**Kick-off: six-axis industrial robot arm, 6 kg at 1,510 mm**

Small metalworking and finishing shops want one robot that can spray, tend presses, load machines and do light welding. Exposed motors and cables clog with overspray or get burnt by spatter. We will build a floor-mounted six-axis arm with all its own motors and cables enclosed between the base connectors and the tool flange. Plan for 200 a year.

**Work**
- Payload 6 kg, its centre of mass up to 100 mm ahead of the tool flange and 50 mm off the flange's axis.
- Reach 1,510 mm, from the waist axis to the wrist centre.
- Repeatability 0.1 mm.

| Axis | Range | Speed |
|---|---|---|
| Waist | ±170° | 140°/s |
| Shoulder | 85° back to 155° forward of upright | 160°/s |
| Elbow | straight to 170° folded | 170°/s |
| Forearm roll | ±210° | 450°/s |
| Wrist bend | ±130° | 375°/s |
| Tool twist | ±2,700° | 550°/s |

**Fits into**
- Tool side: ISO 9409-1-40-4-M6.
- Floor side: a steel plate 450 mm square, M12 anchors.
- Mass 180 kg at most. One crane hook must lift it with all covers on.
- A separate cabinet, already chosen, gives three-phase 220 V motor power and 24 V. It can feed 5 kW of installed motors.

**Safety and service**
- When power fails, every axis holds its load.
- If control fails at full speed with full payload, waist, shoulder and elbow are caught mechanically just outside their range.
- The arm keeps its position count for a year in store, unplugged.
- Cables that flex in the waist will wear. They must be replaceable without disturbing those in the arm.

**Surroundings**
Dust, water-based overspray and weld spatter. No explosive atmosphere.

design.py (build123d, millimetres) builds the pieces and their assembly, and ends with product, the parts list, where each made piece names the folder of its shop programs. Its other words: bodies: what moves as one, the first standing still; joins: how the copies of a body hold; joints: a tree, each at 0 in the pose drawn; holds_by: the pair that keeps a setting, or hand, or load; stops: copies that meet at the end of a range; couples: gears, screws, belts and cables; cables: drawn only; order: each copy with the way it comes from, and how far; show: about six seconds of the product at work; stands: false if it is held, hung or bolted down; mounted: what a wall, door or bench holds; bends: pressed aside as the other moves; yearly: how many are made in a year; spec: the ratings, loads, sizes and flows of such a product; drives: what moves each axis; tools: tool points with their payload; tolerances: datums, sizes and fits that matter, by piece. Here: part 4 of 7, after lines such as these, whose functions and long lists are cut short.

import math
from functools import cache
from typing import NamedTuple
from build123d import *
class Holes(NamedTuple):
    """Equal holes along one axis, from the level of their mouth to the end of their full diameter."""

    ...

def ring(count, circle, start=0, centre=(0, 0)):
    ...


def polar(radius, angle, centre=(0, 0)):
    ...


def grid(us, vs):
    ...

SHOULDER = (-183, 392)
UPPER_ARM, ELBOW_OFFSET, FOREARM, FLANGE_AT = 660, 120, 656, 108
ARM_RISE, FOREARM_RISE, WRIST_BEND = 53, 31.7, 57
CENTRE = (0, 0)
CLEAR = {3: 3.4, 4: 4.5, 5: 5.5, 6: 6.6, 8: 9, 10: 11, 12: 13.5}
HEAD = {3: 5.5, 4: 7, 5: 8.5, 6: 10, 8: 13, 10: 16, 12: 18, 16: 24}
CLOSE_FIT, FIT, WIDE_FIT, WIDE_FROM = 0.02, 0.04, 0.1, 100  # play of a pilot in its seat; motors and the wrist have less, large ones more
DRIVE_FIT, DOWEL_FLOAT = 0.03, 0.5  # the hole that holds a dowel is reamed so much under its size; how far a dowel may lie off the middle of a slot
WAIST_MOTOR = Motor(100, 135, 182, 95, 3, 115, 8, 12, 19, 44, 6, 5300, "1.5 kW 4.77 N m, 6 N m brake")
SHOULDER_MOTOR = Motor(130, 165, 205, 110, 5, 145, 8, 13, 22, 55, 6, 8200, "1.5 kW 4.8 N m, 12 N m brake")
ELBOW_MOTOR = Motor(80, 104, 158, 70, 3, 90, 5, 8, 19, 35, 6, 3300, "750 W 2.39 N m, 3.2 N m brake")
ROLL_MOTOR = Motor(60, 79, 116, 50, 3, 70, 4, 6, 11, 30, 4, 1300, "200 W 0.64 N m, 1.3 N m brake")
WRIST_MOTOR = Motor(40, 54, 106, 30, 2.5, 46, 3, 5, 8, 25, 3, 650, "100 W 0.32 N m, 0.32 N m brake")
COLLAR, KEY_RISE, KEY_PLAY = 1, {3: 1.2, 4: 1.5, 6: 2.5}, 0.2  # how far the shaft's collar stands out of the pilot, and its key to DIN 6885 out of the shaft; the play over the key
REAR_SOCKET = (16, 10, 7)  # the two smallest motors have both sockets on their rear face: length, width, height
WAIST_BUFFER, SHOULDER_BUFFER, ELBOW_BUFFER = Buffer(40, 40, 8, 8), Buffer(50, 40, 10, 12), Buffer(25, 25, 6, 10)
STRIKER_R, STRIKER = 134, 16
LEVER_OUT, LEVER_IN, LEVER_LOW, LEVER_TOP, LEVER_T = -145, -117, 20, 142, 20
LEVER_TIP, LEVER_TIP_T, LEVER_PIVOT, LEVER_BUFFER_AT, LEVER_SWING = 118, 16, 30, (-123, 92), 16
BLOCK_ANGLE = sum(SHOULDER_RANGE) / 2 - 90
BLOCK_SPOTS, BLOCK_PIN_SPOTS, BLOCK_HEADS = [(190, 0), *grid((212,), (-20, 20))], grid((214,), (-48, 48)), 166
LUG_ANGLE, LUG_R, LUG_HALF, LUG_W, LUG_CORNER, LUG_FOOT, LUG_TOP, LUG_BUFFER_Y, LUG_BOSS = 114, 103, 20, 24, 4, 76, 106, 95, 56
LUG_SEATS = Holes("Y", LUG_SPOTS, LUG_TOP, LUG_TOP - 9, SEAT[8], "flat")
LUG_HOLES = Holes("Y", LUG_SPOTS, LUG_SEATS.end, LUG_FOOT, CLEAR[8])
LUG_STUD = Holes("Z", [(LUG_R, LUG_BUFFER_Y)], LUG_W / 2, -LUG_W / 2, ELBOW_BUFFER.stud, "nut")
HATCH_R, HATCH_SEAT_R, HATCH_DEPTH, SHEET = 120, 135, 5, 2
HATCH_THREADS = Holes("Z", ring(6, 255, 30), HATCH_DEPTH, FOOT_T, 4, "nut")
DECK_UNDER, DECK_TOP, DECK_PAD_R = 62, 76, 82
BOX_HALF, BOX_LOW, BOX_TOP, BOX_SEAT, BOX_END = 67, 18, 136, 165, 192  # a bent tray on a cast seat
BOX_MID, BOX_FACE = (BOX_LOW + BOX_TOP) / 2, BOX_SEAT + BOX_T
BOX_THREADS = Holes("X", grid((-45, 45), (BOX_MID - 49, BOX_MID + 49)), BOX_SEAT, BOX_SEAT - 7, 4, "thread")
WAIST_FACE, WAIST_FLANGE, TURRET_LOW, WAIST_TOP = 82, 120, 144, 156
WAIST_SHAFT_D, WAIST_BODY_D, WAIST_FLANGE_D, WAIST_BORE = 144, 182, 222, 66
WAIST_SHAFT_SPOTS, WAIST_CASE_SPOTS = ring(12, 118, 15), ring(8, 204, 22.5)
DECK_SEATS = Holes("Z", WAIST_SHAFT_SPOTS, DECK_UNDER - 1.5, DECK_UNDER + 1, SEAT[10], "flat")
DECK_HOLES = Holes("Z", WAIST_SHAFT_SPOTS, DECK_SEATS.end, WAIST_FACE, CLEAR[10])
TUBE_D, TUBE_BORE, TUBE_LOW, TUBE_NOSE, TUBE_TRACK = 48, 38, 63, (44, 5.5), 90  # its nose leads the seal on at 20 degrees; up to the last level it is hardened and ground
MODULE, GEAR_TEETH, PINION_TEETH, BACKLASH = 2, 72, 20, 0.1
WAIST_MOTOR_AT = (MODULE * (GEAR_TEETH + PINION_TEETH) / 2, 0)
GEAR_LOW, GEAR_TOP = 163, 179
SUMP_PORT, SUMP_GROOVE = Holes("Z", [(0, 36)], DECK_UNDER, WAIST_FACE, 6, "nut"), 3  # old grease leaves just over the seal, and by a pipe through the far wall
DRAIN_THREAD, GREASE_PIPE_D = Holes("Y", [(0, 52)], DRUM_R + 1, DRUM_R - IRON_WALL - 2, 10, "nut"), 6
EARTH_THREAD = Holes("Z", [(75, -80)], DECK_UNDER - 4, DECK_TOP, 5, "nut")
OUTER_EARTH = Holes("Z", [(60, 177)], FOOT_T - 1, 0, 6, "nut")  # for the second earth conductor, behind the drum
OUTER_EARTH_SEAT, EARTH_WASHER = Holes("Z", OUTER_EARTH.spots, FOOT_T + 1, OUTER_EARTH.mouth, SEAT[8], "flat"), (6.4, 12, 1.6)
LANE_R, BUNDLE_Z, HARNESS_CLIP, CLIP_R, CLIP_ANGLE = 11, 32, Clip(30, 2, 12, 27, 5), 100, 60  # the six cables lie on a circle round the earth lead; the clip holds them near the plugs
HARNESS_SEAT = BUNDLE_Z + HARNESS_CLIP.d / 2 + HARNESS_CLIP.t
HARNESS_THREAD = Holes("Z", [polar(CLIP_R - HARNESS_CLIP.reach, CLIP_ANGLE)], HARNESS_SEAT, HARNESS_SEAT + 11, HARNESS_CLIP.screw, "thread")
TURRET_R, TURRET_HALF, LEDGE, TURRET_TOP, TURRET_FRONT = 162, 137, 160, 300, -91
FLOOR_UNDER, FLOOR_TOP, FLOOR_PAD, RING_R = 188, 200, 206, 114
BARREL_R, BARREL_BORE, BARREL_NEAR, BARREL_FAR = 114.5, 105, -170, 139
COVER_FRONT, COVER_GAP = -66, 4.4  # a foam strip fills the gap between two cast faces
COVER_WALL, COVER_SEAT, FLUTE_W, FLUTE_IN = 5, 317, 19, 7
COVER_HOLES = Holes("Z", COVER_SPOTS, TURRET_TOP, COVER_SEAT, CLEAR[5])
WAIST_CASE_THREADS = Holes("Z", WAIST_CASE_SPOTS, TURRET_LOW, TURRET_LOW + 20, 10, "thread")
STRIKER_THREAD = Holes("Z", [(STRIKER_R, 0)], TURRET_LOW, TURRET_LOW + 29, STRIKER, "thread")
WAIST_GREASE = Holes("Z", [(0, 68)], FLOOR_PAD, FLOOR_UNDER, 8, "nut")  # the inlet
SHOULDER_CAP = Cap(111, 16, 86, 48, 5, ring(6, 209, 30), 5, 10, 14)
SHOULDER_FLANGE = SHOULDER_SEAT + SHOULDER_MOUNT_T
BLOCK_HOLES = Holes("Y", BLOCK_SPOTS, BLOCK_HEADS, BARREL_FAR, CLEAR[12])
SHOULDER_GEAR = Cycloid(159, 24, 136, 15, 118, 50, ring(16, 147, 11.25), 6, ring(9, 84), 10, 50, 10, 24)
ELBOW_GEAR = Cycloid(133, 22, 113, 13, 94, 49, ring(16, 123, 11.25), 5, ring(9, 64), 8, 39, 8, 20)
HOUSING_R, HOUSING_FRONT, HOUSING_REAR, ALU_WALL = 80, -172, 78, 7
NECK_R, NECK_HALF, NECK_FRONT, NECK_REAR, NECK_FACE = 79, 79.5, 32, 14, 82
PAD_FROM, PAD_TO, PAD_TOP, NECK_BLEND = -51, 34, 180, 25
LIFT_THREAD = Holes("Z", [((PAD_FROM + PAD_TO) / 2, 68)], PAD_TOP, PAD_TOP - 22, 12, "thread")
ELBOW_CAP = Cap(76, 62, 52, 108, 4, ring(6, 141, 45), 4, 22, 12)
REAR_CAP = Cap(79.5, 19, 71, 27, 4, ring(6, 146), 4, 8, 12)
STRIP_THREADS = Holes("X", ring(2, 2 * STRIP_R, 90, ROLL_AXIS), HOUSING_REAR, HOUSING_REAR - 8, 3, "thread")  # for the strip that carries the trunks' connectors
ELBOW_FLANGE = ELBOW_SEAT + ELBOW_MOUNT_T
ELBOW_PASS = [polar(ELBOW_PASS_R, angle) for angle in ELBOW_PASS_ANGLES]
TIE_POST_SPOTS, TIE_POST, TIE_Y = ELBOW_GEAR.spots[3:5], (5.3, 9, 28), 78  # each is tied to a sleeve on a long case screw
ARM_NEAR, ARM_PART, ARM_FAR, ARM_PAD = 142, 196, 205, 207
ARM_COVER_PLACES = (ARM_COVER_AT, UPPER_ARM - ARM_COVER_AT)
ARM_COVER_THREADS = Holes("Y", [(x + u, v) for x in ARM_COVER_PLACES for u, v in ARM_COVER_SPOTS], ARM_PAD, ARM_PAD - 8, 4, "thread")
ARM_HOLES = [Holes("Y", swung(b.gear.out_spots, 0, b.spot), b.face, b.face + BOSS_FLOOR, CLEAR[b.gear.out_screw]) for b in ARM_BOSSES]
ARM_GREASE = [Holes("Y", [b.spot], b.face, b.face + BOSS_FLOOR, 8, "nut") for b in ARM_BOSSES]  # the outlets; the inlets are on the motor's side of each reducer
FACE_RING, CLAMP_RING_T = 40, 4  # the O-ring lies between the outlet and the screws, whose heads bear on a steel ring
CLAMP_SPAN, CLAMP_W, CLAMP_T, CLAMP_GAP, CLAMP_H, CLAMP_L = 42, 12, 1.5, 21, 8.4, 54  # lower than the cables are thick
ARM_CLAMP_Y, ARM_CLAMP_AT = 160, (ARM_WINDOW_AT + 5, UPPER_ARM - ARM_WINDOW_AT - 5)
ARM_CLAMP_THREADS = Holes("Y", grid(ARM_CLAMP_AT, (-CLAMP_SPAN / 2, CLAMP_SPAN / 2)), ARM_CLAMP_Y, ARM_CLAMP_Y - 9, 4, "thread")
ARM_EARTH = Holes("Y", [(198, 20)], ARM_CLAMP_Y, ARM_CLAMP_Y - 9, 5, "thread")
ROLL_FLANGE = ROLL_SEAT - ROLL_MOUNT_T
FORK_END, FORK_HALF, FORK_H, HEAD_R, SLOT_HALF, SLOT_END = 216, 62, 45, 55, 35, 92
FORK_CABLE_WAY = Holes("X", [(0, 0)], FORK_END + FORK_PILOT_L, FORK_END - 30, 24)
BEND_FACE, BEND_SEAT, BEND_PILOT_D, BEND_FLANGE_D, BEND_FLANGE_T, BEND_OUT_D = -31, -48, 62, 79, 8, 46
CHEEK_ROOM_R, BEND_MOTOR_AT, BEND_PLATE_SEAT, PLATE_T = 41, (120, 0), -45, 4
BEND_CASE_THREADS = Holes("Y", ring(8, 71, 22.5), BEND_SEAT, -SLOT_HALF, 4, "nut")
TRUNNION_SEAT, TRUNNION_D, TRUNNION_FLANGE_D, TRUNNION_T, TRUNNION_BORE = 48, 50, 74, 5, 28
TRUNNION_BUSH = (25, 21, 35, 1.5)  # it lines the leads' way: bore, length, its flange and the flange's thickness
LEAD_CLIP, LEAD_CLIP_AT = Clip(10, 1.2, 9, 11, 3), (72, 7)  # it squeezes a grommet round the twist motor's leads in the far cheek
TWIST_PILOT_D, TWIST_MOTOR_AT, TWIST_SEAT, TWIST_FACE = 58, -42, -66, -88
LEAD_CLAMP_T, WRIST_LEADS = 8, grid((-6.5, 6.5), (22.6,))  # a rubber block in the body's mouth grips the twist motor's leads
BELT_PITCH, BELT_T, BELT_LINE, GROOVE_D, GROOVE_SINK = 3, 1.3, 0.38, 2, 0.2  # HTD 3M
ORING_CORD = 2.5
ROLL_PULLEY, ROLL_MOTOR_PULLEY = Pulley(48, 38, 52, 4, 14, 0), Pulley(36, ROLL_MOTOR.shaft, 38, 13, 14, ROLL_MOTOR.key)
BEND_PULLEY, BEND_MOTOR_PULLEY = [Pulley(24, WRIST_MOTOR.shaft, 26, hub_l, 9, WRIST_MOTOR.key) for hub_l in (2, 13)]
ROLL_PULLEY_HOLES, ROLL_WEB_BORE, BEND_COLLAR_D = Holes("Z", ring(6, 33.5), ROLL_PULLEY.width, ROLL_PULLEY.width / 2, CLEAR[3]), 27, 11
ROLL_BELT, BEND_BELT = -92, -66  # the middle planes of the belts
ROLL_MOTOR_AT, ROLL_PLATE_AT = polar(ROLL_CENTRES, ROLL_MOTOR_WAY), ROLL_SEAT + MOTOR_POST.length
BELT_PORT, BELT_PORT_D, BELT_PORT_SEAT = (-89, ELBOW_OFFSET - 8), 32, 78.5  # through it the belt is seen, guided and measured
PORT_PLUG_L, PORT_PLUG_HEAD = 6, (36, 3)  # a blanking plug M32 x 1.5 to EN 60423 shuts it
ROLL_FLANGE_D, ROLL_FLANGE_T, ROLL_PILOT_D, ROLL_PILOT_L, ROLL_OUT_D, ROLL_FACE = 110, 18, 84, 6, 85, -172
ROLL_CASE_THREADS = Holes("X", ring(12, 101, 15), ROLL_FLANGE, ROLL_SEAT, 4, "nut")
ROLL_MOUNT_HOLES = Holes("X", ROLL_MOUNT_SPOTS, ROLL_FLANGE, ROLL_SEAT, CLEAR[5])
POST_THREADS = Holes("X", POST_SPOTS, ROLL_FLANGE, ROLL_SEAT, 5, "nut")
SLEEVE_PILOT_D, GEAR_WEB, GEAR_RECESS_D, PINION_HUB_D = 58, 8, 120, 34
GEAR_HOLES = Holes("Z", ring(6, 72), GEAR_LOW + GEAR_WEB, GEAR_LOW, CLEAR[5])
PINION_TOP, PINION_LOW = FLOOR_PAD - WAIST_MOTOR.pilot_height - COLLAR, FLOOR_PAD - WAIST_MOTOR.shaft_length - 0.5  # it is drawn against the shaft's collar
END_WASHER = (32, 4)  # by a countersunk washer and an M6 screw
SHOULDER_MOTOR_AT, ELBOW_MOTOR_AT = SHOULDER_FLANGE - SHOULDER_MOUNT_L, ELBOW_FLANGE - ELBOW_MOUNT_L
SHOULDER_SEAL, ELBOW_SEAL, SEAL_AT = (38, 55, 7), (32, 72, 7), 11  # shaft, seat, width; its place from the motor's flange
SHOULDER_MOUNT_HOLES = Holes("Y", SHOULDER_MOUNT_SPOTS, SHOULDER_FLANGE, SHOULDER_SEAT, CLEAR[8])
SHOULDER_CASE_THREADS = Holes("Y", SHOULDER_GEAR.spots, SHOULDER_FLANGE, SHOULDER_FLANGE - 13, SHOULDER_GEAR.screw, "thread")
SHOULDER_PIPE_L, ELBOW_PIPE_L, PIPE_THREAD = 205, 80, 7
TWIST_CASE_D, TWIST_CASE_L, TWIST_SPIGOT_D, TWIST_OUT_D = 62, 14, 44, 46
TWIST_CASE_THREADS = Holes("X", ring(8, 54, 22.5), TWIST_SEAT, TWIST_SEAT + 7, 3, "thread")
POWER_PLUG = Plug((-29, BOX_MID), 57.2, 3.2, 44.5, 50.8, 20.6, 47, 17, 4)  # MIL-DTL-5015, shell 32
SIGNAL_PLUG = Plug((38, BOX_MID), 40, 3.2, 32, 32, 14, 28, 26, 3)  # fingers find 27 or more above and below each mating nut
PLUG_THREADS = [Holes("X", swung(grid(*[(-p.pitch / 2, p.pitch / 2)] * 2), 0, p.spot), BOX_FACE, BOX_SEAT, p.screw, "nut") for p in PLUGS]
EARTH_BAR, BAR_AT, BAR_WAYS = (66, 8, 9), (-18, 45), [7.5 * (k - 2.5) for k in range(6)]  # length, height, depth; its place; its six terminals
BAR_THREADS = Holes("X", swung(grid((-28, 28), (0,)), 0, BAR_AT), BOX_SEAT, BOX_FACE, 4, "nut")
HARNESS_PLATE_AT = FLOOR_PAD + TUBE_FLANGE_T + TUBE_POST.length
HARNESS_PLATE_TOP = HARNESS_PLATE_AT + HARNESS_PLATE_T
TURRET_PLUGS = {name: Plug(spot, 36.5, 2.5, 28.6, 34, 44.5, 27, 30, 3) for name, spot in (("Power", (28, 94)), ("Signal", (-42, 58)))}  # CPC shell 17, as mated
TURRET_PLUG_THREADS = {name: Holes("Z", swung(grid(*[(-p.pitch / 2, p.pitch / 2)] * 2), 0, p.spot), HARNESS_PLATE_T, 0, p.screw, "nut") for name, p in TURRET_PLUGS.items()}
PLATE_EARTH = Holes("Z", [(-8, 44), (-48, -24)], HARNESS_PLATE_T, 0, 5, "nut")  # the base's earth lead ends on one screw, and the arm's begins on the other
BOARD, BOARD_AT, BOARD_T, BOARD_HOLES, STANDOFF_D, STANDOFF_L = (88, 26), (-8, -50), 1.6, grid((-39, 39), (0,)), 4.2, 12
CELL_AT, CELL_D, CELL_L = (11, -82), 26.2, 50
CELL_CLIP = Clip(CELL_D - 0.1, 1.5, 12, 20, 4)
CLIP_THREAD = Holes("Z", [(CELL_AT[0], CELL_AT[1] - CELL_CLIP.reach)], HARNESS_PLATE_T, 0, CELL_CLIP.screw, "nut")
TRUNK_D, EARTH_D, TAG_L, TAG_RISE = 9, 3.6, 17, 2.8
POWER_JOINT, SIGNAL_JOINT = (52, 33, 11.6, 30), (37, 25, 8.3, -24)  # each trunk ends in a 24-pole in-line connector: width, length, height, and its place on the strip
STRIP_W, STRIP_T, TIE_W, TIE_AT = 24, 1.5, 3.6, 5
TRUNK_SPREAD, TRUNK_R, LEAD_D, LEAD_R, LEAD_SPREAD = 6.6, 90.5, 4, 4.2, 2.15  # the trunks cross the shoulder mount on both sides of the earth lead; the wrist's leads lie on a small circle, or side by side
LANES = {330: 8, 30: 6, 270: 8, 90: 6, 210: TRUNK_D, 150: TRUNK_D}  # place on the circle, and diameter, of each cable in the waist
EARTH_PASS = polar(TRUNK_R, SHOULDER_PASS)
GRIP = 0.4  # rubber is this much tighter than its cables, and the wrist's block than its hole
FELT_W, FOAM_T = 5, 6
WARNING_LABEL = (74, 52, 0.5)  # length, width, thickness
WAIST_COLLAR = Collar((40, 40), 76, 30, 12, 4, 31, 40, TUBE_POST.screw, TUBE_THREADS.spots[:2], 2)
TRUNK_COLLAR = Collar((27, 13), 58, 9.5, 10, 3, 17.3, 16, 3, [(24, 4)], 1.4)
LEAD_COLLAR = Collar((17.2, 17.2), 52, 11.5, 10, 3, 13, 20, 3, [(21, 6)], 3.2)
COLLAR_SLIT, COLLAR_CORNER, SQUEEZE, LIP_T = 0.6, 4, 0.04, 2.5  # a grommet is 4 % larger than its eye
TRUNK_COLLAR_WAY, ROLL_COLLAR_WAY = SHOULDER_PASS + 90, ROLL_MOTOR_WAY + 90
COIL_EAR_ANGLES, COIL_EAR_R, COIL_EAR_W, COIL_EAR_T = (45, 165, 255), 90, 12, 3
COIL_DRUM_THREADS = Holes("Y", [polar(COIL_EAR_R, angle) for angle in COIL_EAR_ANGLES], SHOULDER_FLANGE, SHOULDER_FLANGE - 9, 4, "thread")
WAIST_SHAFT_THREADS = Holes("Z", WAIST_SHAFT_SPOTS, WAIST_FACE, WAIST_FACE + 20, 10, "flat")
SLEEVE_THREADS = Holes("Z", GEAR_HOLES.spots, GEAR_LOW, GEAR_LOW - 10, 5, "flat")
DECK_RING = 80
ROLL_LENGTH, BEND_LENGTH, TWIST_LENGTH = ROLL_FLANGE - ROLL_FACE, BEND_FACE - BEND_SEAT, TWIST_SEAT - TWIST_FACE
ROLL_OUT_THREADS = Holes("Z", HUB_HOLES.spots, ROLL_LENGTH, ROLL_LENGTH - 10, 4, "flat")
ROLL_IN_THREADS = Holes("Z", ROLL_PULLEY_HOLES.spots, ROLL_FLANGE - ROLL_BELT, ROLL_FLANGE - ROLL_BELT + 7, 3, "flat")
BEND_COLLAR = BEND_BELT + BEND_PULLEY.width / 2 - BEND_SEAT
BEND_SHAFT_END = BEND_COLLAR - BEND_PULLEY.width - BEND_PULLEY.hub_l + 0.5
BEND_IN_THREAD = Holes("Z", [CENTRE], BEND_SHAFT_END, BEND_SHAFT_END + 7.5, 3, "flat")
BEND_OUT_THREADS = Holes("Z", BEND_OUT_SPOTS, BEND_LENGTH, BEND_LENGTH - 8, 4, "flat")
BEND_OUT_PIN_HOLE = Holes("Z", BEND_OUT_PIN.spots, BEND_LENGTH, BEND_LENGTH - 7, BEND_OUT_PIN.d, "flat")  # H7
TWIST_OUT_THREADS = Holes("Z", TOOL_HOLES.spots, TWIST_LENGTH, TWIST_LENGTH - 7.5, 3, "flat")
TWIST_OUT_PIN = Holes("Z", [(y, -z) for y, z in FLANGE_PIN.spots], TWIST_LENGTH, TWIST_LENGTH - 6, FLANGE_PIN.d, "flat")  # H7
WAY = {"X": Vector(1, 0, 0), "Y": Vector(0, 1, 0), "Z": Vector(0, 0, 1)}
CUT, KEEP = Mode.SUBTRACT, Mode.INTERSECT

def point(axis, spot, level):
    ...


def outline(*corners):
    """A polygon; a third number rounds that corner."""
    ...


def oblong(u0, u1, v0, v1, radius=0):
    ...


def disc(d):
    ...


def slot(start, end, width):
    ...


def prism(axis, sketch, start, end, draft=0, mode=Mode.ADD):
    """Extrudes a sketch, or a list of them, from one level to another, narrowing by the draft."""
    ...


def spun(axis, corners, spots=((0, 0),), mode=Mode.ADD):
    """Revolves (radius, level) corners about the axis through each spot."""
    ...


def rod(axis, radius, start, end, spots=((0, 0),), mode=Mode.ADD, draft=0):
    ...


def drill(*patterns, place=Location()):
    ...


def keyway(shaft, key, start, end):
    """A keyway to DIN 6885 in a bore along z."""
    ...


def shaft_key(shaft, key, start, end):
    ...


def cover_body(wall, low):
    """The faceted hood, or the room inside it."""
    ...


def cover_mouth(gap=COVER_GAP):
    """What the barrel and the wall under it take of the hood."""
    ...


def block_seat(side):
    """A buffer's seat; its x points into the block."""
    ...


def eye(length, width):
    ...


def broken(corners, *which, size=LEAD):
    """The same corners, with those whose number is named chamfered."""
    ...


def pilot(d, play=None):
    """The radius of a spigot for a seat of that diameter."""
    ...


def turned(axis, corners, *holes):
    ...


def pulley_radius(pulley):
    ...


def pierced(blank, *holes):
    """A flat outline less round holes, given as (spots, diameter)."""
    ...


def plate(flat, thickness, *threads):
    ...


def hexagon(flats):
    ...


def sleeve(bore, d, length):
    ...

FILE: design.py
def drain_elbow():
    """Its stud points up, and its push-in socket to the far side."""
    level = DRAIN_THREAD.spots[0][1] - DECK_UNDER
    with BuildPart() as elbow:
        prism("Z", oblong(-5, 5, -5, 5, 2), 0, level - 5)
        rod("Z", SUMP_PORT.d / 2, 0, PIPE_THREAD)
        rod("Y", 4.5, 0, 14, [(0, level)])
        rod("Y", GREASE_PIPE_D / 2, 4, 14, [(0, level)], CUT)
        rod("Y", 1.5, 0, 4, [(0, level)], CUT)
        rod("Z", 2, level - 2.5, PIPE_THREAD, mode=CUT)
    return elbow.part


def drain_pipe():
    """Its head lies at 0, screwed into the base's wall, and takes the plug."""
    length = DRAIN_THREAD.mouth - SUMP_PORT.spots[0][1] - 4
    with BuildPart() as pipe:
        rod("Z", GREASE_PIPE_D / 2, 0, -length)
        rod("Z", DRAIN_THREAD.d / 2, 0, DRAIN_THREAD.end - DRAIN_THREAD.mouth)
        prism("Z", hexagon(13), 0, 5)
        rod("Z", 3, 5, -5, mode=CUT)
        rod("Z", 2, 0, -length, mode=CUT)
    return pipe.part


def port_plug():
    r, (head, height) = BELT_PORT_D / 2, PORT_PLUG_HEAD
    with BuildPart() as plug:
        spun("Z", [(0, 0), (r - 3, 0), (r - 3, -PORT_PLUG_L), (r - 1, -PORT_PLUG_L), (r, 1 - PORT_PLUG_L), (r, 0), (head / 2, 0), (head / 2, height, 1), (0, height)])
        prism("Z", oblong(-10, 10, -1, 1), height, height / 2, mode=CUT)
    return plug.part


def trunnion_bush():
    bore, length, flange, t = TRUNNION_BUSH
    return turned("Z", broken([(bore / 2, t), (flange / 2, t), (flange / 2, 0), (TRUNNION_BORE / 2, 0), (TRUNNION_BORE / 2, t - length), (bore / 2, t - length)], 0, 4))


def o_ring(bore):
    with BuildPart() as seal:
        Torus((bore + ORING_CORD) / 2, ORING_CORD / 2)
    return seal.part


def lip_seal(shaft, d, width):
    """Its rubber outside is 0.3 over its seat, as DIN 3760 has it."""
    r, out = shaft / 2, d / 2 + 0.15
    return turned("Z", [(r + 1, 0), (out, 0), (out, width), (d / 2 - 2, width), (d / 2 - 2, 2), (r + 2.5, 2), (r + 2.5, width - 1), (r + 0.6, width - 1), (r - 0.1, width - 2.5), (r - 0.1, width - 3.5), (r + 1, width - 4.5)])


def motor_plan(motor, cut):
    """A square frame with its corners turned off, or cut back to let the screws pass."""
    with BuildSketch() as plan:
        Rectangle(motor.frame, motor.frame)
        Rectangle(*[motor.circle - HEAD[motor.screw] - 1.6] * 2, 45, mode=KEEP) if cut else Circle(motor.corners / 2, mode=KEEP)
    return plan.sketch


def motor_levels(motor):
    """Where stator, brake and encoder end."""
    return -round(0.56 * motor.length), -round(0.8 * motor.length), -motor.length


def plug_size(motor):
    """How far the sockets stand from the axis, and half their width."""
    return round(0.63 * motor.frame + 1), round(0.12 * motor.frame)


def end_screw(motor):
    return {8: 3, 11: 4}.get(motor.shaft, 6)


@cache
def motor_stator(motor):
    stator, r, gap = motor_levels(motor)[0], motor.shaft / 2 + 1.05, round(0.27 * motor.frame) + 0.4
    spigot = pilot(motor.pilot, CLOSE_FIT)
    with BuildPart() as case:
        prism("Z", motor_plan(motor, False), 0, -motor.flange)
        prism("Z", motor_plan(motor, True), -motor.flange, stator)
        spun("Z", broken([(0, 0), (spigot, 0), (spigot, motor.pilot_height), (0, motor.pilot_height)], 2))
        spun("Z", [(0, 9), (r, 9), (r, -motor.flange - 3), (gap, -motor.flange - 3), (gap, stator + 5), (r, stator + 5), (r, stator), (0, stator)], mode=CUT)
        drill(Holes("Z", ring(4, motor.circle, 45), 0, -motor.flange, CLEAR[motor.screw]))
    return case.part


@cache
def motor_rotor(motor):
    (stator, brake, _), r, drum = motor_levels(motor), motor.shaft / 2, round(0.27 * motor.frame)
    end, collar, front = motor.shaft_length, motor.pilot_height + COLLAR, -motor.flange - 3.1
    with BuildPart() as rotor:
        spun("Z", [(0, end), (r - 0.5, end), (r - 0.005, end - 0.5), (r - 0.005, collar), (r + 1, collar), (r + 1, front), (drum, front), (drum, stator + 5.1), (r + 1, stator + 5.1), (r + 1, brake - 6), (0, brake - 6)])
        shaft_key(motor.shaft, motor.key, motor.pilot_height + 6, end - 2)
        rod("Z", end_screw(motor) / 2, end, end - 2.5 * end_screw(motor), mode=CUT)
    return rotor.part


@cache
def motor_brake(motor):
    """The brake's housing, with the socket for power and brake leads."""
    (stator, brake, _), (out, half) = motor_levels(motor), plug_size(motor)
    with BuildPart() as housing:
        prism("Z", motor_plan(motor, True), stator, brake)
        if motor != WRIST_MOTOR:
            prism("Z", oblong(0, out, -half, half, 1), stator - 2, brake + 4)
        rod("Z", motor.shaft / 2 + 1.05, stator, brake, mode=CUT)
    return housing.part


@cache
def motor_encoder(motor):
    (_, brake, end), (out, half) = motor_levels(motor), plug_size(motor)
    with BuildPart() as cap:
        spun("Z", [(0, end), (0.4 * motor.frame, end, 3), (0.4 * motor.frame, brake), (0, brake)])
        if motor == WRIST_MOTOR:
            length, width, height = REAR_SOCKET
            prism("Z", [oblong(-length / 2, length / 2, y - width / 2, y + width / 2, 1) for y, _ in WRIST_LEADS], end + 2, end - height)
        else:
            prism("Z", oblong(0, out - 2, -half, half, 1), brake - 4, end + 5)
        rod("Z", motor.shaft / 2 + 1.05, brake, brake - 7, mode=CUT)
    return cap.part


def o_ring_groove(r, middle):
    """The corners of a groove in a spigot, in rising order."""
    return [(r, middle - 1.7), (r - 2, middle - 1.7), (r - 2, middle + 1.7), (r, middle + 1.7)]


def cycloid_case(gear):
    r, bore, end = pilot(gear.body_d, CLOSE_FIT), gear.shaft_d / 2 + 0.05, gear.face - 6
    return turned("Z", [(bore, -gear.pilot_l), (r - 1, -gear.pilot_l), (r, 1 - gear.pilot_l), *o_ring_groove(r, -gear.pilot_l / 2), (r, 0), (gear.flange_d / 2, 0), (gear.flange_d / 2, gear.flange_t), (r, gear.flange_t), (r, end),
                        (bore, end), (bore, end - 9.95), (bore + 4, end - 9.95), (bore + 4, -0.05), (bore, -0.05)], Holes("Z", gear.spots, gear.flange_t, 0, CLEAR[gear.screw]))


def cycloid_threads(gear):
    return Holes("Z", gear.out_spots, gear.face, gear.face - 2.2 * gear.out_screw, gear.out_screw, "flat")


def cycloid_pin(gear):
    return Holes("Z", [polar(gear.pin_r, 180)], gear.face, gear.face - gear.pin_l / 2, gear.pin - DRIVE_FIT, "flat")


def cycloid_output(gear, motor, seal, mount_l):
    """The carrier, which runs in the case on a pair of angular-contact bearings."""
    r, end, groove = pilot(gear.shaft_d), gear.face - 16, (FACE_RING + ORING_CORD) / 2
    hub_end = motor.shaft_length - mount_l + 9.5
    return turned("Z", [(seal[0] / 2 + 0.5, 1 - gear.pilot_l), (r, 1 - gear.pilot_l), (r, 0), (r + 4, 0), (r + 4, end), (r, end), (r, gear.face - 0.5), (r - 0.5, gear.face), (groove + 1.7, gear.face), (groove + 1.7, gear.face - 2),
                        (groove - 1.7, gear.face - 2), (groove - 1.7, gear.face), (11.05, gear.face), (11.05, hub_end), (seal[0] / 2 + 0.5, hub_end)], cycloid_threads(gear), cycloid_pin(gear))


def input_gear(gear, motor, seal, mount_l):
    """The reducer's input gear, bored and keyed for the motor; its teeth are not drawn."""
    start, end = SEAL_AT - 3 - mount_l, motor.shaft_length - mount_l
    with BuildPart() as part:
        spun("Z", [(motor.shaft / 2, start), (seal[0] / 2 - 1, start), (seal[0] / 2, start + 1), (seal[0] / 2, end + 9), (11, end + 9), (11, gear.face - 10), (6, gear.face - 10), (6, end + 9), (3.3, end + 9), (3.3, end), (motor.shaft / 2, end)])
        keyway(motor.shaft, motor.key, start, end)
    return part.part


def waist_case():
    r, bore = pilot(WAIST_BODY_D), WAIST_SHAFT_D / 2 + 0.05
    return turned("Z", [(bore, WAIST_FACE + 8), (r, WAIST_FACE + 8), (r, WAIST_FLANGE), (WAIST_FLANGE_D / 2, WAIST_FLANGE), (WAIST_FLANGE_D / 2, TURRET_LOW), (r, TURRET_LOW), *o_ring_groove(r, TURRET_LOW + 6), (r, WAIST_TOP - 1),
                        (r - 1, WAIST_TOP), (bore, WAIST_TOP), (bore, 146.05), (bore + 6, 146.05), (bore + 6, 99.95), (bore, 99.95)], Holes("Z", WAIST_CASE_SPOTS, TURRET_LOW, WAIST_FLANGE, CLEAR[10]))


def waist_shaft():
    r, bore, groove = pilot(WAIST_SHAFT_D), WAIST_BORE / 2, (DECK_RING + ORING_CORD) / 2
    return turned("Z", [(bore, WAIST_FACE), (groove - 1.7, WAIST_FACE), (groove - 1.7, WAIST_FACE + 2), (groove + 1.7, WAIST_FACE + 2), (groove + 1.7, WAIST_FACE), (r - 0.5, WAIST_FACE), (r, WAIST_FACE + 0.5), (r, 100), (r + 6, 100),
                        (r + 6, 146), (r, 146), (r, 152), (bore, 152), (bore, 140.05), (bore + 4, 140.05), (bore + 4, 119.95), (bore, 119.95)], WAIST_SHAFT_THREADS)


def waist_sleeve():
    """The hollow input gear, with its own bearings."""
    r, bore = WAIST_BORE / 2 - 0.05, TUBE_D / 2 + 1.5
    return turned("Z", [(bore, 100), (r, 100), (r, 120), (r + 4, 120), (r + 4, 140), (r, 140), (r, 153), (42, 153), (42, GEAR_LOW), (pilot(SLEEVE_PILOT_D), GEAR_LOW), (pilot(SLEEVE_PILOT_D), GEAR_LOW + 5), (bore, GEAR_LOW + 5)], SLEEVE_THREADS)


def wave_case(steps, out_d, holes):
    """The circular spline and outer race of a strain-wave unit: (diameter, from, to) steps, the output toward +z."""
    rear, front, bore = steps[0][1], steps[-1][2], out_d / 2 + 0.05
    outside = [(d / 2, z) for d, *ends in steps for z in ends]
    return turned("Z", [*outside, (bore, front), (bore, front - 3), (bore + 2, front - 3), (bore + 2, front - 8), (bore, front - 8), (bore, rear + 4), (holes[0], rear + 4), (holes[0], rear)], holes[1])


def wave_output(rear, front, face, out_d, bore, *holes):
    """The flexspline on the inner race of the crossed-roller bearing; bore: (radius, level) corners from the face back."""
    r = pilot(out_d)
    return turned("Z", [(r, rear + 4.5), (r, front - 7.95), (r + 2, front - 7.95), (r + 2, front - 3.05), (r, front - 3.05), (r, face - 0.5), (r - 0.5, face), *bore, (bore[-1][0], rear + 4.5)], *holes)


def roll_reducer():
    r, shaft_end = ROLL_PULLEY.bore / 2 - 0.01, ROLL_IN_THREADS.mouth
    case = wave_case([(2 * pilot(ROLL_PILOT_D), -ROLL_PILOT_L, 0), (ROLL_FLANGE_D, 0, ROLL_FLANGE_T)], ROLL_OUT_D - 10, (r + 0.05, Holes("Z", ROLL_CASE_THREADS.spots, ROLL_FLANGE_T, 0, CLEAR[4])))
    with BuildPart() as output:
        add(wave_output(-ROLL_PILOT_L, ROLL_FLANGE_T, ROLL_FLANGE_T + 2, ROLL_OUT_D - 10, [(r + 0.05, ROLL_FLANGE_T + 2), (r + 0.05, 12.05), (30.05, 12.05)], ROLL_OUT_THREADS))
        spun("Z", broken([(r + 0.05, ROLL_FLANGE_T + 0.5), (pilot(ROLL_OUT_D), ROLL_FLANGE_T + 0.5), (pilot(ROLL_OUT_D), ROLL_LENGTH), (r + 0.05, ROLL_LENGTH)], 2))
        drill(ROLL_OUT_THREADS)
    shaft = turned("Z", [(14.5, shaft_end), (r, shaft_end), (r, -1.95), (30, -1.95), (30, 12), (r, 12), (r, ROLL_LENGTH - 1), (14.5, ROLL_LENGTH - 1)], ROLL_IN_THREADS)
    return case, output.part, shaft


def bend_reducer():
    rear, front, r, collar = -BEND_FLANGE_T - 2, -SLOT_HALF - 1 - BEND_SEAT, BEND_PULLEY.bore / 2 - 0.005, BEND_COLLAR_D / 2
    case = wave_case([(52, rear, -BEND_FLANGE_T), (BEND_FLANGE_D, -BEND_FLANGE_T, 0), (2 * pilot(BEND_PILOT_D), 0, front)], BEND_OUT_D, (collar + 0.05, Holes("Z", BEND_CASE_THREADS.spots, 0, -BEND_FLANGE_T, CLEAR[4])))
    output = wave_output(rear, front, BEND_LENGTH, BEND_OUT_D, [(0, BEND_LENGTH), (0, 3.05), (18.05, 3.05)], BEND_OUT_THREADS, BEND_OUT_PIN_HOLE)
    with BuildPart() as shaft:
        spun("Z", [(0, BEND_SHAFT_END), (r, BEND_SHAFT_END), (r, BEND_COLLAR), (collar, BEND_COLLAR), (collar, rear + 4.05), (18, rear + 4.05), (18, 3), (0, 3)])
        shaft_key(BEND_PULLEY.bore, BEND_PULLEY.key, BEND_SHAFT_END + 1, BEND_COLLAR - 1)
        drill(BEND_IN_THREAD)
    return case, output, shaft.part


def twist_reducer():
    r, end = WRIST_MOTOR.shaft / 2, WRIST_MOTOR.shaft_length + TWIST_SEAT - TWIST_MOTOR_AT
    case = wave_case([(2 * pilot(TWIST_SPIGOT_D, CLOSE_FIT), -4, 0), (TWIST_CASE_D, 0, TWIST_CASE_L)], TWIST_OUT_D, (9.05, Holes("Z", TWIST_CASE_THREADS.spots, TWIST_CASE_L, 0, CLEAR[3])))
    output = wave_output(-3.9, TWIST_CASE_L, TWIST_LENGTH, TWIST_OUT_D, [(3.5, TWIST_LENGTH), (3.5, 6.05), (18.05, 6.05)], TWIST_OUT_THREADS, TWIST_OUT_PIN)
    with BuildPart() as generator:
        spun("Z", [(0, -14), (9, -14), (9, 0.05), (18, 0.05), (18, 6), (1.7, 6), (1.7, end), (0, end)])
        rod("Z", r, -14, end, mode=CUT)
        keyway(WRIST_MOTOR.shaft, WRIST_MOTOR.key, -14, end)
    return case, output, generator.part

def belt(first, second, centres, width):
    """A toothed belt round two pulleys that lie on its x axis; its teeth are not drawn."""
    def loop(grow):
        a, b = pulley_radius(first) + grow, pulley_radius(second) + grow
        turn = math.degrees(math.acos((a - b) / centres))
        with BuildSketch() as shape:
            with BuildLine():
                one = ThreePointArc(polar(a, turn), (-a, 0), polar(a, -turn))
                two = ThreePointArc(polar(b, -turn, (centres, 0)), (centres + b, 0), polar(b, turn, (centres, 0)))
                Line(one @ 1, two @ 0)
                Line(two @ 1, one @ 0)
            make_face()
        return shape.sketch

    with BuildPart() as band:
        prism("Z", loop(BELT_T), -width / 2, width / 2)
        prism("Z", loop(0.02), -width / 2, width / 2, mode=CUT)
    return band.part


def post_threads(post):
    """Its stud, and the thread in its other end."""
    return Holes("Z", [CENTRE], 0, -post.stud_length, post.screw), Holes("Z", [CENTRE], post.length, post.length - 12, post.screw, "flat")


def hex_post(post):
    with BuildPart() as part:
        prism("Z", hexagon(post.flats), 0, post.length)
        rod("Z", post.screw / 2, 0, -post.stud_length)
        drill(post_threads(post)[1])
    return part.part


def panel_plug(plug):
    """A square flange, a keyed shell in front of it and the contacts' body behind."""
    shell, end = plug.shell / 2, plug.flange_t + plug.front
    with BuildPart() as part:
        prism("Z", oblong(*[-plug.flange / 2, plug.flange / 2] * 2, 4), 0, plug.flange_t)
        spun("Z", [(0, -plug.rear), (plug.body / 2, -plug.rear), (plug.body / 2, 0), (shell, 0), (shell, end), (shell - 3, end), (shell - 3, 6), (0, 6)])
        prism("Z", oblong(shell - 5, shell - 2, -1.5, 1.5), 5, end - 1)
        drill(Holes("Z", grid(*[(-plug.pitch / 2, plug.pitch / 2)] * 2), plug.flange_t, 0, CLEAR[plug.screw]))
    return part.part


def mated_plug(plug):
    """A flanged socket with its cable clamp behind, and the plug that a ring locks into it."""
    ring_r, body, clamp, end = plug.shell / 2, plug.body / 2, TRUNK_D / 2 + 5, plug.flange_t + plug.front
    with BuildPart() as part:
        prism("Z", oblong(*[-plug.flange / 2, plug.flange / 2] * 2, 3), 0, plug.flange_t)
        spun("Z", [(0, -plug.rear), (clamp, -plug.rear), (clamp, 10 - plug.rear), (body, 15 - plug.rear), (body, 7), (ring_r, 7), (ring_r, 22), (body, 22), (body, end - 15), (clamp, end - 10), (clamp, end), (0, end)])
        drill(Holes("Z", grid(*[(-plug.pitch / 2, plug.pitch / 2)] * 2), plug.flange_t, 0, CLEAR[plug.screw]))
    return part.part


def p_clip(clip):
    r = clip.d / 2
    with BuildPart() as part:
        rod("Y", r + clip.t, -clip.width / 2, clip.width / 2, [(0, r + clip.t)])
        prism("Z", oblong(-clip.reach - 1.3 * clip.screw, 0, -clip.width / 2, clip.width / 2), 0, 2 * clip.t)
        rod("Y", r, -clip.width, clip.width, [(0, r + clip.t)], CUT)
        drill(Holes("Z", [(-clip.reach, 0)], 2 * clip.t, 0, CLEAR[clip.screw]))
    return part.part


def earth_tag():
    """A ring terminal; its barrel lies along x."""
    with BuildPart() as tag:
        prism("Z", pierced(disc(10), ([CENTRE], 5.3)), 0, 1)
        prism("Z", oblong(4, TAG_L - 4, -2, 2), 0, 1)
        rod("X", TAG_RISE - 0.1, TAG_L - 8, TAG_L, [(0, TAG_RISE)])
    return tag.part


def earth_bar():
    """The leads enter its face, each under a screw of its own; the screws point down, away from the power plug."""
    length, height, depth = EARTH_BAR
    with BuildPart() as bar:
        prism("Z", oblong(-length / 2, length / 2, -height / 2, height / 2), 0, depth)
        rod("Y", 2.7, 0, height / 2 + 3, [(x, depth / 2) for x in BAR_WAYS])
        drill(Holes("Z", grid(BAR_WAYS, (0,)), depth, 1, EARTH_D + 0.6, "flat"), Holes("Z", [(y - BAR_AT[0], 0) for y, _ in BAR_THREADS.spots], depth, 0, CLEAR[BAR_THREADS.d]))
    return bar.part


def inline_connector(joint):
    """Plug and socket as mated along x, with their latch."""
    width, length, height, _ = joint
    with BuildPart() as pair:
        prism("Z", oblong(-length / 2, length / 2, -width / 2, width / 2), 0, height)
        prism("Z", oblong(-7, 7, -2.5, 2.5), height + 1.2, height + 3)
        prism("Z", oblong(-2, 2, -2.5, 2.5), height, height + 2)
    return pair.part


def connector_tie(joint):
    """Drawn tight round a connector and the strip under it."""
    width, _, height, _ = joint
    with BuildPart() as tie:
        prism("X", oblong(-width / 2 - 1, width / 2 + 1, -STRIP_T - 1, height + 1, 1), -TIE_W / 2, TIE_W / 2)
        prism("X", oblong(8, 13, height, height + 4), -2.5, 2.5)
        prism("X", oblong(-width / 2, width / 2, -STRIP_T, height), -3, 3, mode=CUT)
    return tie.part


def grommet(size, t, lip, cables):
    """A split rubber grommet for an eye of that size, as large as it is before it is squeezed. It grips cables, given as (spot, diameter)."""
    with BuildPart() as part:
        prism("Z", eye(*[side + SQUEEZE * size[0] for side in size]), 0, t)
        for start in (-LIP_T, t):
            prism("Z", eye(*[side + 2 * lip for side in size]), start, start + LIP_T)
        drill(*[Holes("Z", [spot], t + LIP_T, -LIP_T, d - GRIP) for spot, d in cables])
    return part.part


def collar_grommet(collar, cables):
    return grommet(collar.eye, collar.t, collar.lip, cables)


def waist_grommet():
    return collar_grommet(WAIST_COLLAR, [(CENTRE, EARTH_D), *[(polar(LANE_R, lane), d) for lane, d in LANES.items()]])


def trunk_grommet():
    return collar_grommet(TRUNK_COLLAR, [(CENTRE, EARTH_D), *[((side * TRUNK_SPREAD, 0), TRUNK_D) for side in (-1, 1)]])


def lead_grommet():
    return collar_grommet(LEAD_COLLAR, [(spot, LEAD_D) for spot in ring(4, 2 * LEAD_R)])


def clip_grommet():
    return grommet((LEAD_CLIP.d, LEAD_CLIP.d), LEAD_CLIP.width, LEAD_CLIP.t - 0.2, [((side * LEAD_SPREAD, 0), LEAD_D) for side in (-1, 1)])


def cable_tie(span):
    """Drawn tight round a post at its origin and a trunk cable on its x axis."""
    with BuildPart() as tie:
        prism("Z", slot(CENTRE, (span, 0), TIE_POST[1] + 2), -TIE_W / 2, TIE_W / 2)
        prism("Z", oblong(-TIE_POST[1] / 2 - 4, -TIE_POST[1] / 2, -2.5, 2.5), -2.5, 2.5)
        prism("Z", slot(CENTRE, (span, 0), TIE_POST[1] - 0.04), -3, 3, mode=CUT)
    return tie.part


def felt_ring(radius, thickness):
    return sleeve(2 * radius, 2 * (radius + FELT_W), thickness)


@cache
def warning_label():
    length, width, t = WARNING_LABEL
    return plate(oblong(-length / 2, length / 2, -width / 2, width / 2, 4), t)


def cover_foam():
    """A strip along the hood's front edge, as thick as it is before the hood squeezes it, its ends mitred."""
    with BuildPart() as strip:
        add(cover_body(0, TURRET_TOP + 2))
        add(cover_body(COVER_WALL, TURRET_TOP), mode=CUT)
        add(cover_mouth(), mode=KEEP)
        add(cover_mouth(COVER_GAP - FOAM_T), mode=CUT)
        prism("Y", outline((COVER_FRONT, TURRET_TOP), (COVER_FRONT - 8, TURRET_TOP + 8), (COVER_FRONT - 8, TURRET_TOP)), -TURRET_R, TURRET_R, mode=CUT)
    return strip.part



FLOOR = Location()
AT_SHOULDER = Pos(SHOULDER[0], 0, SHOULDER[1])
ARM = AT_SHOULDER * Rot(0, -ARM_RISE, 0)
ARM_END = ARM * Pos(UPPER_ARM, 0, 0)
ELBOW = ARM_END * Rot(0, ARM_RISE + FOREARM_RISE, 0)
ROLL = ELBOW * Pos(0, 0, ELBOW_OFFSET)
FORK = ROLL * Pos(-FOREARM, 0, 0)
WRIST = FORK * Rot(0, -WRIST_BEND, 0)


def on(frame, axis, level, way=1, spot=CENTRE, x=None):
    """A place in a link, with its z pointing one way or the other along an axis."""
    return frame * Plane(point(axis, spot, level), x_dir=WAY[x or ("Y" if axis == "X" else "X")], z_dir=way * WAY[axis]).location


def world(frame, at=(0, 0, 0)):
    return [round(v, 3) for v in (frame * Pos(*at)).position]


def heading(frame, way=(0, 0, 1)):
    return [round(v, 6) for v in ((frame * Pos(*way)).position - frame.position).normalized()]


SHOULDER_CAP_AT, ELBOW_CAP_AT, REAR_CAP_AT = on(AT_SHOULDER, "Y", BARREL_NEAR, -1), on(ELBOW, "Y", -NECK_FACE, -1), on(ROLL, "X", HOUSING_REAR)
MESHED = Rot(0, 0, 180 / GEAR_TEETH)
MOTORS = {
    "Waist": (WAIST_MOTOR, on(FLOOR, "Z", FLOOR_PAD, -1, WAIST_MOTOR_AT, "Y")),
    "Shoulder": (SHOULDER_MOTOR, on(AT_SHOULDER, "Y", SHOULDER_MOTOR_AT)),
    "Elbow": (ELBOW_MOTOR, on(ELBOW, "Y", ELBOW_MOTOR_AT)),
    "Roll": (ROLL_MOTOR, on(ROLL, "X", ROLL_PLATE_AT + PLATE_T, -1, ROLL_MOTOR_AT, "Z")),
    "Bend": (WRIST_MOTOR, on(FORK, "Y", BEND_PLATE_SEAT, -1, BEND_MOTOR_AT)),
    "Twist": (WRIST_MOTOR, on(WRIST, "X", TWIST_MOTOR_AT, -1, x="Z")),
}
MOTOR_AT = {joint: place for joint, (_, place) in MOTORS.items()}
PINION_AT = Pos(*WAIST_MOTOR_AT) * Rot(0, 0, 90)
SHOULDER_CASE_AT, SHOULDER_OUT_AT = on(AT_SHOULDER, "Y", SHOULDER_FLANGE), on(ARM, "Y", SHOULDER_FLANGE)
ELBOW_CASE_AT, ELBOW_OUT_AT = on(ELBOW, "Y", ELBOW_FLANGE), on(ARM_END, "Y", ELBOW_FLANGE)
ROLL_GEAR_AT, BEND_GEAR_AT, TWIST_GEAR_AT = on(ROLL, "X", ROLL_FLANGE, -1), on(FORK, "Y", BEND_SEAT), on(WRIST, "X", TWIST_SEAT, -1, x="Z")
ROLL_PULLEY_AT = on(ROLL, "X", ROLL_BELT - ROLL_PULLEY.width / 2)
ROLL_MOTOR_PULLEY_AT = on(ROLL, "X", ROLL_BELT + ROLL_MOTOR_PULLEY.width / 2, -1, ROLL_MOTOR_AT, "Z")
BEND_PULLEY_AT = on(FORK, "Y", BEND_BELT - BEND_PULLEY.width / 2)
BEND_MOTOR_PULLEY_AT = on(FORK, "Y", BEND_BELT + BEND_MOTOR_PULLEY.width / 2, -1, BEND_MOTOR_AT)
ROLL_WASHER_AT = ROLL_MOTOR_PULLEY_AT * Pos(0, 0, ROLL_MOTOR_PULLEY.width)
BEND_WASHERS_AT = [on(BEND_PULLEY_AT, "Z", -BEND_PULLEY.hub_l, -1), BEND_MOTOR_PULLEY_AT * Pos(0, 0, BEND_MOTOR_PULLEY.width)]
BLOCK, LUG = AT_SHOULDER * Rot(0, -BLOCK_ANGLE, 0), ELBOW * Rot(0, -LUG_ANGLE, 0)
BUFFERS = {  # the body that carries them, their size, their seats
    "Waist": ("stop lever", WAIST_BUFFER, [on(FLOOR, "Y", side * LEVER_T / 2, side, LEVER_BUFFER_AT) for side in (-1, 1)]),
    "Shoulder": ("turret", SHOULDER_BUFFER, [on(BLOCK * block_seat(side), "X", 0, -1) for side in (-1, 1)]),
    "Elbow": ("elbow", ELBOW_BUFFER, [on(LUG, "Z", side * LUG_W / 2, side, LUG_STUD.spots[0]) for side in (-1, 1)]),
}
ELBOW_CASE_TOP = ELBOW_FLANGE + ELBOW_GEAR.flange_t
TIES = [ELBOW * Plane(point("Y", post, TIE_Y), x_dir=point("Y", trunk, 0) - point("Y", post, 0), z_dir=WAY["Y"]).location for post, trunk in zip(TIE_POST_SPOTS, ELBOW_PASS)]
BOARD_SEAT = Pos(*BOARD_AT, HARNESS_PLATE_AT + STANDOFF_L)
CLIP_AT = on(FLOOR, "Z", HARNESS_PLATE_TOP, 1, CELL_AT, "Y")
DRAIN_AT = on(FLOOR, "Y", DRAIN_THREAD.mouth, 1, DRAIN_THREAD.spots[0])
BAR_SEAT = on(FLOOR, "X", BOX_SEAT, -1, BAR_AT)
TAGS = [on(FLOOR, "Z", EARTH_THREAD.mouth, -1, EARTH_THREAD.spots[0]) * Rot(0, 0, -45), on(ARM, "Y", ARM_EARTH.mouth, 1, ARM_EARTH.spots[0]) * Rot(0, 0, 180)]
TAGS += [Pos(*spot, HARNESS_PLATE_TOP) * Rot(0, 0, angle) for spot, angle in zip(PLATE_EARTH.spots, (0, 180))]
LEAD_GROMMETS = [on(ROLL, "X", ROLL_PLATE_AT + PLATE_T), on(FORK, "X", FORK_CABLE_WAY.mouth)]
COLLARS = {  # the body that carries each, its size, its place
    "Waist": ("turret", WAIST_COLLAR, Pos(0, 0, HARNESS_PLATE_TOP)),
    "Trunk": ("turret", TRUNK_COLLAR, on(AT_SHOULDER, "Y", SHOULDER_FLANGE, 1, EARTH_PASS) * Rot(0, 0, -TRUNK_COLLAR_WAY)),
    "Roll": ("elbow", LEAD_COLLAR, LEAD_GROMMETS[0] * Rot(0, 0, ROLL_COLLAR_WAY)),
    "Fork": ("forearm", LEAD_COLLAR, LEAD_GROMMETS[1]),
}
HALVES = {name: [place * Rot(0, 0, angle) for angle in (0, 180)] for name, (_, _, place) in COLLARS.items()}
LEAD_CLIP_Y = FORK_HALF + LEAD_CLIP.t + LEAD_CLIP.d / 2
STRIP_AT = on(ROLL, "X", HOUSING_REAR)
LABELS = [ELBOW_CAP_AT * Pos(0, 0, ELBOW_CAP.height), on(ARM, "Y", ARM_PAD + SHEET, 1, (ARM_COVER_PLACES[1], 0))]
JOINTS = {"Power": (POWER_JOINT, STRIP_AT * Pos(0, POWER_JOINT[3], STRIP_T)), "Signal": (SIGNAL_JOINT, STRIP_AT * Pos(0, SIGNAL_JOINT[3], STRIP_T))}


# ---------------------------------------------------------------- Screws


class Screws(NamedTuple):
    """A set of screws: the body that they belong to, their size, and the places of their heads."""

    body: str
    d: int
    length: int
    places: list
    standard: str = "ISO4762"


def heads(frame, holes, level, way):
    return [on(frame, holes.axis, level, way, spot) for spot in holes.spots]


def motor_screws(joint, body, length):
    motor, place = MOTORS[joint]
    return Screws(body, motor.screw, length, [on(place, "Z", -motor.flange, -1, spot) for spot in ring(4, motor.circle, 45)])


def cap_screws(body, place, cap, length):
    return Screws(body, cap.screw, length, [place * Pos(*spot, cap.seat) for spot in cap.spots])


def pulley_screw(body, d, length, place, washer):
    """The screw that draws a keyed pulley on to its shaft."""
    return Screws(body, d, length, [place * Pos(0, 0, washer[2])], "ISO7380")


def collar_screws(name, length):
    """The screws that hold both halves of a collar down."""
    body, collar, _ = COLLARS[name]
    return Screws(body, collar.screw, length, [half * Pos(*spot, collar.t) for half in HALVES[name] for spot in collar.spots])


def cross_screws(name):
    body, collar, _ = COLLARS[name]
    return Screws(body, collar.cross, collar.cross_l, [on(half, "Y", collar.half, 1, (collar.cross_at, collar.t / 2)) for half in HALVES[name]], "ISO10642")


def end_screws(joint, body, web, length):
    """The screw that draws an input gear on to its motor's shaft."""
    motor, place = MOTORS[joint]
    return Screws(body, end_screw(motor), length, [place * Pos(0, 0, motor.shaft_length + web)])


SCREWS = {
    "Hatch screw": Screws("base", 4, 10, heads(FLOOR, HATCH_THREADS, HATCH_DEPTH - SHEET, -1), "ISO7380"),
    "Box screw": Screws("base", 4, 8, heads(FLOOR, BOX_THREADS, BOX_FACE, 1)),
    "Power plug screw": Screws("base", POWER_PLUG.screw, 8, heads(FLOOR, PLUG_THREADS[0], BOX_FACE + POWER_PLUG.flange_t, 1)),
    "Signal plug screw": Screws("base", SIGNAL_PLUG.screw, 8, heads(FLOOR, PLUG_THREADS[1], BOX_FACE + SIGNAL_PLUG.flange_t, 1)),
    "Earth bar screw": Screws("base", 4, 12, heads(FLOOR, BAR_THREADS, BOX_SEAT - EARTH_BAR[2], -1)),
    "Harness clip screw": Screws("base", 5, 12, heads(FLOOR, HARNESS_THREAD, HARNESS_SEAT - 2 * HARNESS_CLIP.t, -1)),
    "Earth screw": Screws("base", 5, 12, heads(FLOOR, EARTH_THREAD, EARTH_THREAD.mouth - 1, -1)),
    "Outer earth screw": Screws("base", 6, 12, heads(FLOOR, OUTER_EARTH, OUTER_EARTH.mouth + EARTH_WASHER[2], 1)),
    "Deck screw": Screws("base", 10, 35, heads(FLOOR, DECK_HOLES, DECK_SEATS.end, -1)),
    "Drain plug": Screws("base", 6, 8, [DRAIN_AT * Pos(0, 0, 5)], "ISO4026"),
    "Centre gear screw": Screws("waist gear", 5, 16, heads(MESHED, GEAR_HOLES, GEAR_HOLES.mouth, 1)),
    "Pinion screw": Screws("waist rotor", 6, 16, [on(PINION_AT, "Z", PINION_LOW - END_WASHER[1], -1)], "ISO10642"),
    "Waist case screw": Screws("turret", 10, 40, heads(FLOOR, WAIST_CASE_THREADS, WAIST_FLANGE, -1)),
    "Striker screw": Screws("turret", STRIKER, 25, heads(FLOOR, STRIKER_THREAD, TURRET_LOW, -1)),
    "Harness plate screw": collar_screws("Waist", 25),
    "Trunk collar screw": collar_screws("Trunk", 16),
    "Roll collar screw": collar_screws("Roll", 16),
    "Fork collar screw": collar_screws("Fork", 16),
    **{f"{name} cross screw": cross_screws(name) for name in COLLARS},
    "Turret plug screw": Screws("turret", 3, 8, [Pos(*spot, HARNESS_PLATE_TOP + plug.flange_t) for name, plug in TURRET_PLUGS.items() for spot in TURRET_PLUG_THREADS[name].spots]),
    "Plate earth screw": Screws("turret", PLATE_EARTH.d, 8, heads(FLOOR, PLATE_EARTH, HARNESS_PLATE_TOP + 1, 1)),
    "Coil drum screw": Screws("turret", COIL_DRUM_THREADS.d, 10, heads(AT_SHOULDER, COIL_DRUM_THREADS, SHOULDER_FLANGE + COIL_EAR_T, 1), "ISO7380"),
    "Board screw": Screws("turret", 3, 8, [BOARD_SEAT * Pos(*spot, BOARD_T) for spot in BOARD_HOLES]),
    "Cell clip screw": Screws("turret", CELL_CLIP.screw, 8, heads(FLOOR, CLIP_THREAD, HARNESS_PLATE_TOP + 2 * CELL_CLIP.t, 1)),
    "Waist grease plug": Screws("turret", 8, 10, heads(FLOOR, WAIST_GREASE, FLOOR_PAD, 1), "ISO4026"),
    "Waist motor screw": motor_screws("Waist", "turret", 20),
    "Turret cover screw": Screws("turret", 5, 25, heads(FLOOR, COVER_HOLES, COVER_SEAT, 1)),
    "Shoulder motor screw": motor_screws("Shoulder", "turret", 25),
    "Shoulder input screw": end_screws("Shoulder", "shoulder rotor", 9, 20),
    "Shoulder case screw": Screws("turret", SHOULDER_GEAR.screw, 35, heads(AT_SHOULDER, SHOULDER_CASE_THREADS, SHOULDER_FLANGE + SHOULDER_GEAR.flange_t, 1)),
    "Shoulder mount screw": Screws("turret", 8, 35, heads(AT_SHOULDER, SHOULDER_MOUNT_HOLES, SHOULDER_FLANGE, 1)),
    "Shoulder cap screw": cap_screws("turret", SHOULDER_CAP_AT, SHOULDER_CAP, 16),
    "Stop block screw": Screws("turret", 12, 45, heads(BLOCK, BLOCK_HOLES, BLOCK_HEADS, 1)),
    "Shoulder output screw": Screws("upper arm", SHOULDER_GEAR.out_screw, 45, heads(ARM, ARM_HOLES[0], ARM_HOLES[0].end + CLAMP_RING_T, 1)),
    "Elbow output screw": Screws("upper arm", ELBOW_GEAR.out_screw, 40, heads(ARM, ARM_HOLES[1], ARM_HOLES[1].end + CLAMP_RING_T, 1)),
    "Arm grease plug": Screws("upper arm", 8, 10, [place for holes in ARM_GREASE for place in heads(ARM, holes, holes.end, 1)], "ISO4026"),
    "Arm earth screw": Screws("upper arm", 5, 8, heads(ARM, ARM_EARTH, ARM_EARTH.mouth + 1, 1)),
    "Cable clamp screw": Screws("upper arm", 4, 8, heads(ARM, ARM_CLAMP_THREADS, ARM_CLAMP_Y + CLAMP_T, 1)),
    "Arm cover screw": Screws("upper arm", 4, 8, heads(ARM, ARM_COVER_THREADS, ARM_PAD + SHEET, 1), "ISO7380"),
    "Elbow motor screw": motor_screws("Elbow", "elbow", 16),
    "Elbow input screw": end_screws("Elbow", "elbow rotor", 9, 20),
    "Elbow case screw": Screws("elbow", ELBOW_GEAR.screw, 55, [on(ELBOW, "Y", ELBOW_CASE_TOP, 1, spot) for spot in ELBOW_GEAR.spots if spot not in TIE_POST_SPOTS]),
    "Tie post screw": Screws("elbow", ELBOW_GEAR.screw, 80, [on(ELBOW, "Y", ELBOW_CASE_TOP + TIE_POST[2], 1, spot) for spot in TIE_POST_SPOTS]),
    "Stop lug screw": Screws("elbow", 8, 40, heads(LUG, LUG_HOLES, LUG_SEATS.end, 1)),
    "Lifting plug": Screws("elbow", LIFT_THREAD.d, 12, heads(ELBOW, LIFT_THREAD, PAD_TOP, 1), "ISO4026"),
    "Elbow cap screw": cap_screws("elbow", ELBOW_CAP_AT, ELBOW_CAP, 30),
    "Rear cover screw": cap_screws("elbow", REAR_CAP_AT, REAR_CAP, 16),
    "Strip screw": Screws("elbow", 3, 8, heads(ELBOW, STRIP_THREADS, HOUSING_REAR + STRIP_T, 1)),
    "Roll case screw": Screws("elbow", 4, 30, heads(ROLL, ROLL_CASE_THREADS, ROLL_FLANGE - ROLL_FLANGE_T, -1)),
    "Roll mount screw": Screws("elbow", 5, 25, heads(ROLL, ROLL_MOUNT_HOLES, ROLL_FLANGE, -1)),
    "Roll motor screw": motor_screws("Roll", "elbow", 10),
    "Roll plate screw": Screws("elbow", 5, 12, heads(ROLL, POST_THREADS, ROLL_PLATE_AT + PLATE_T, 1)),
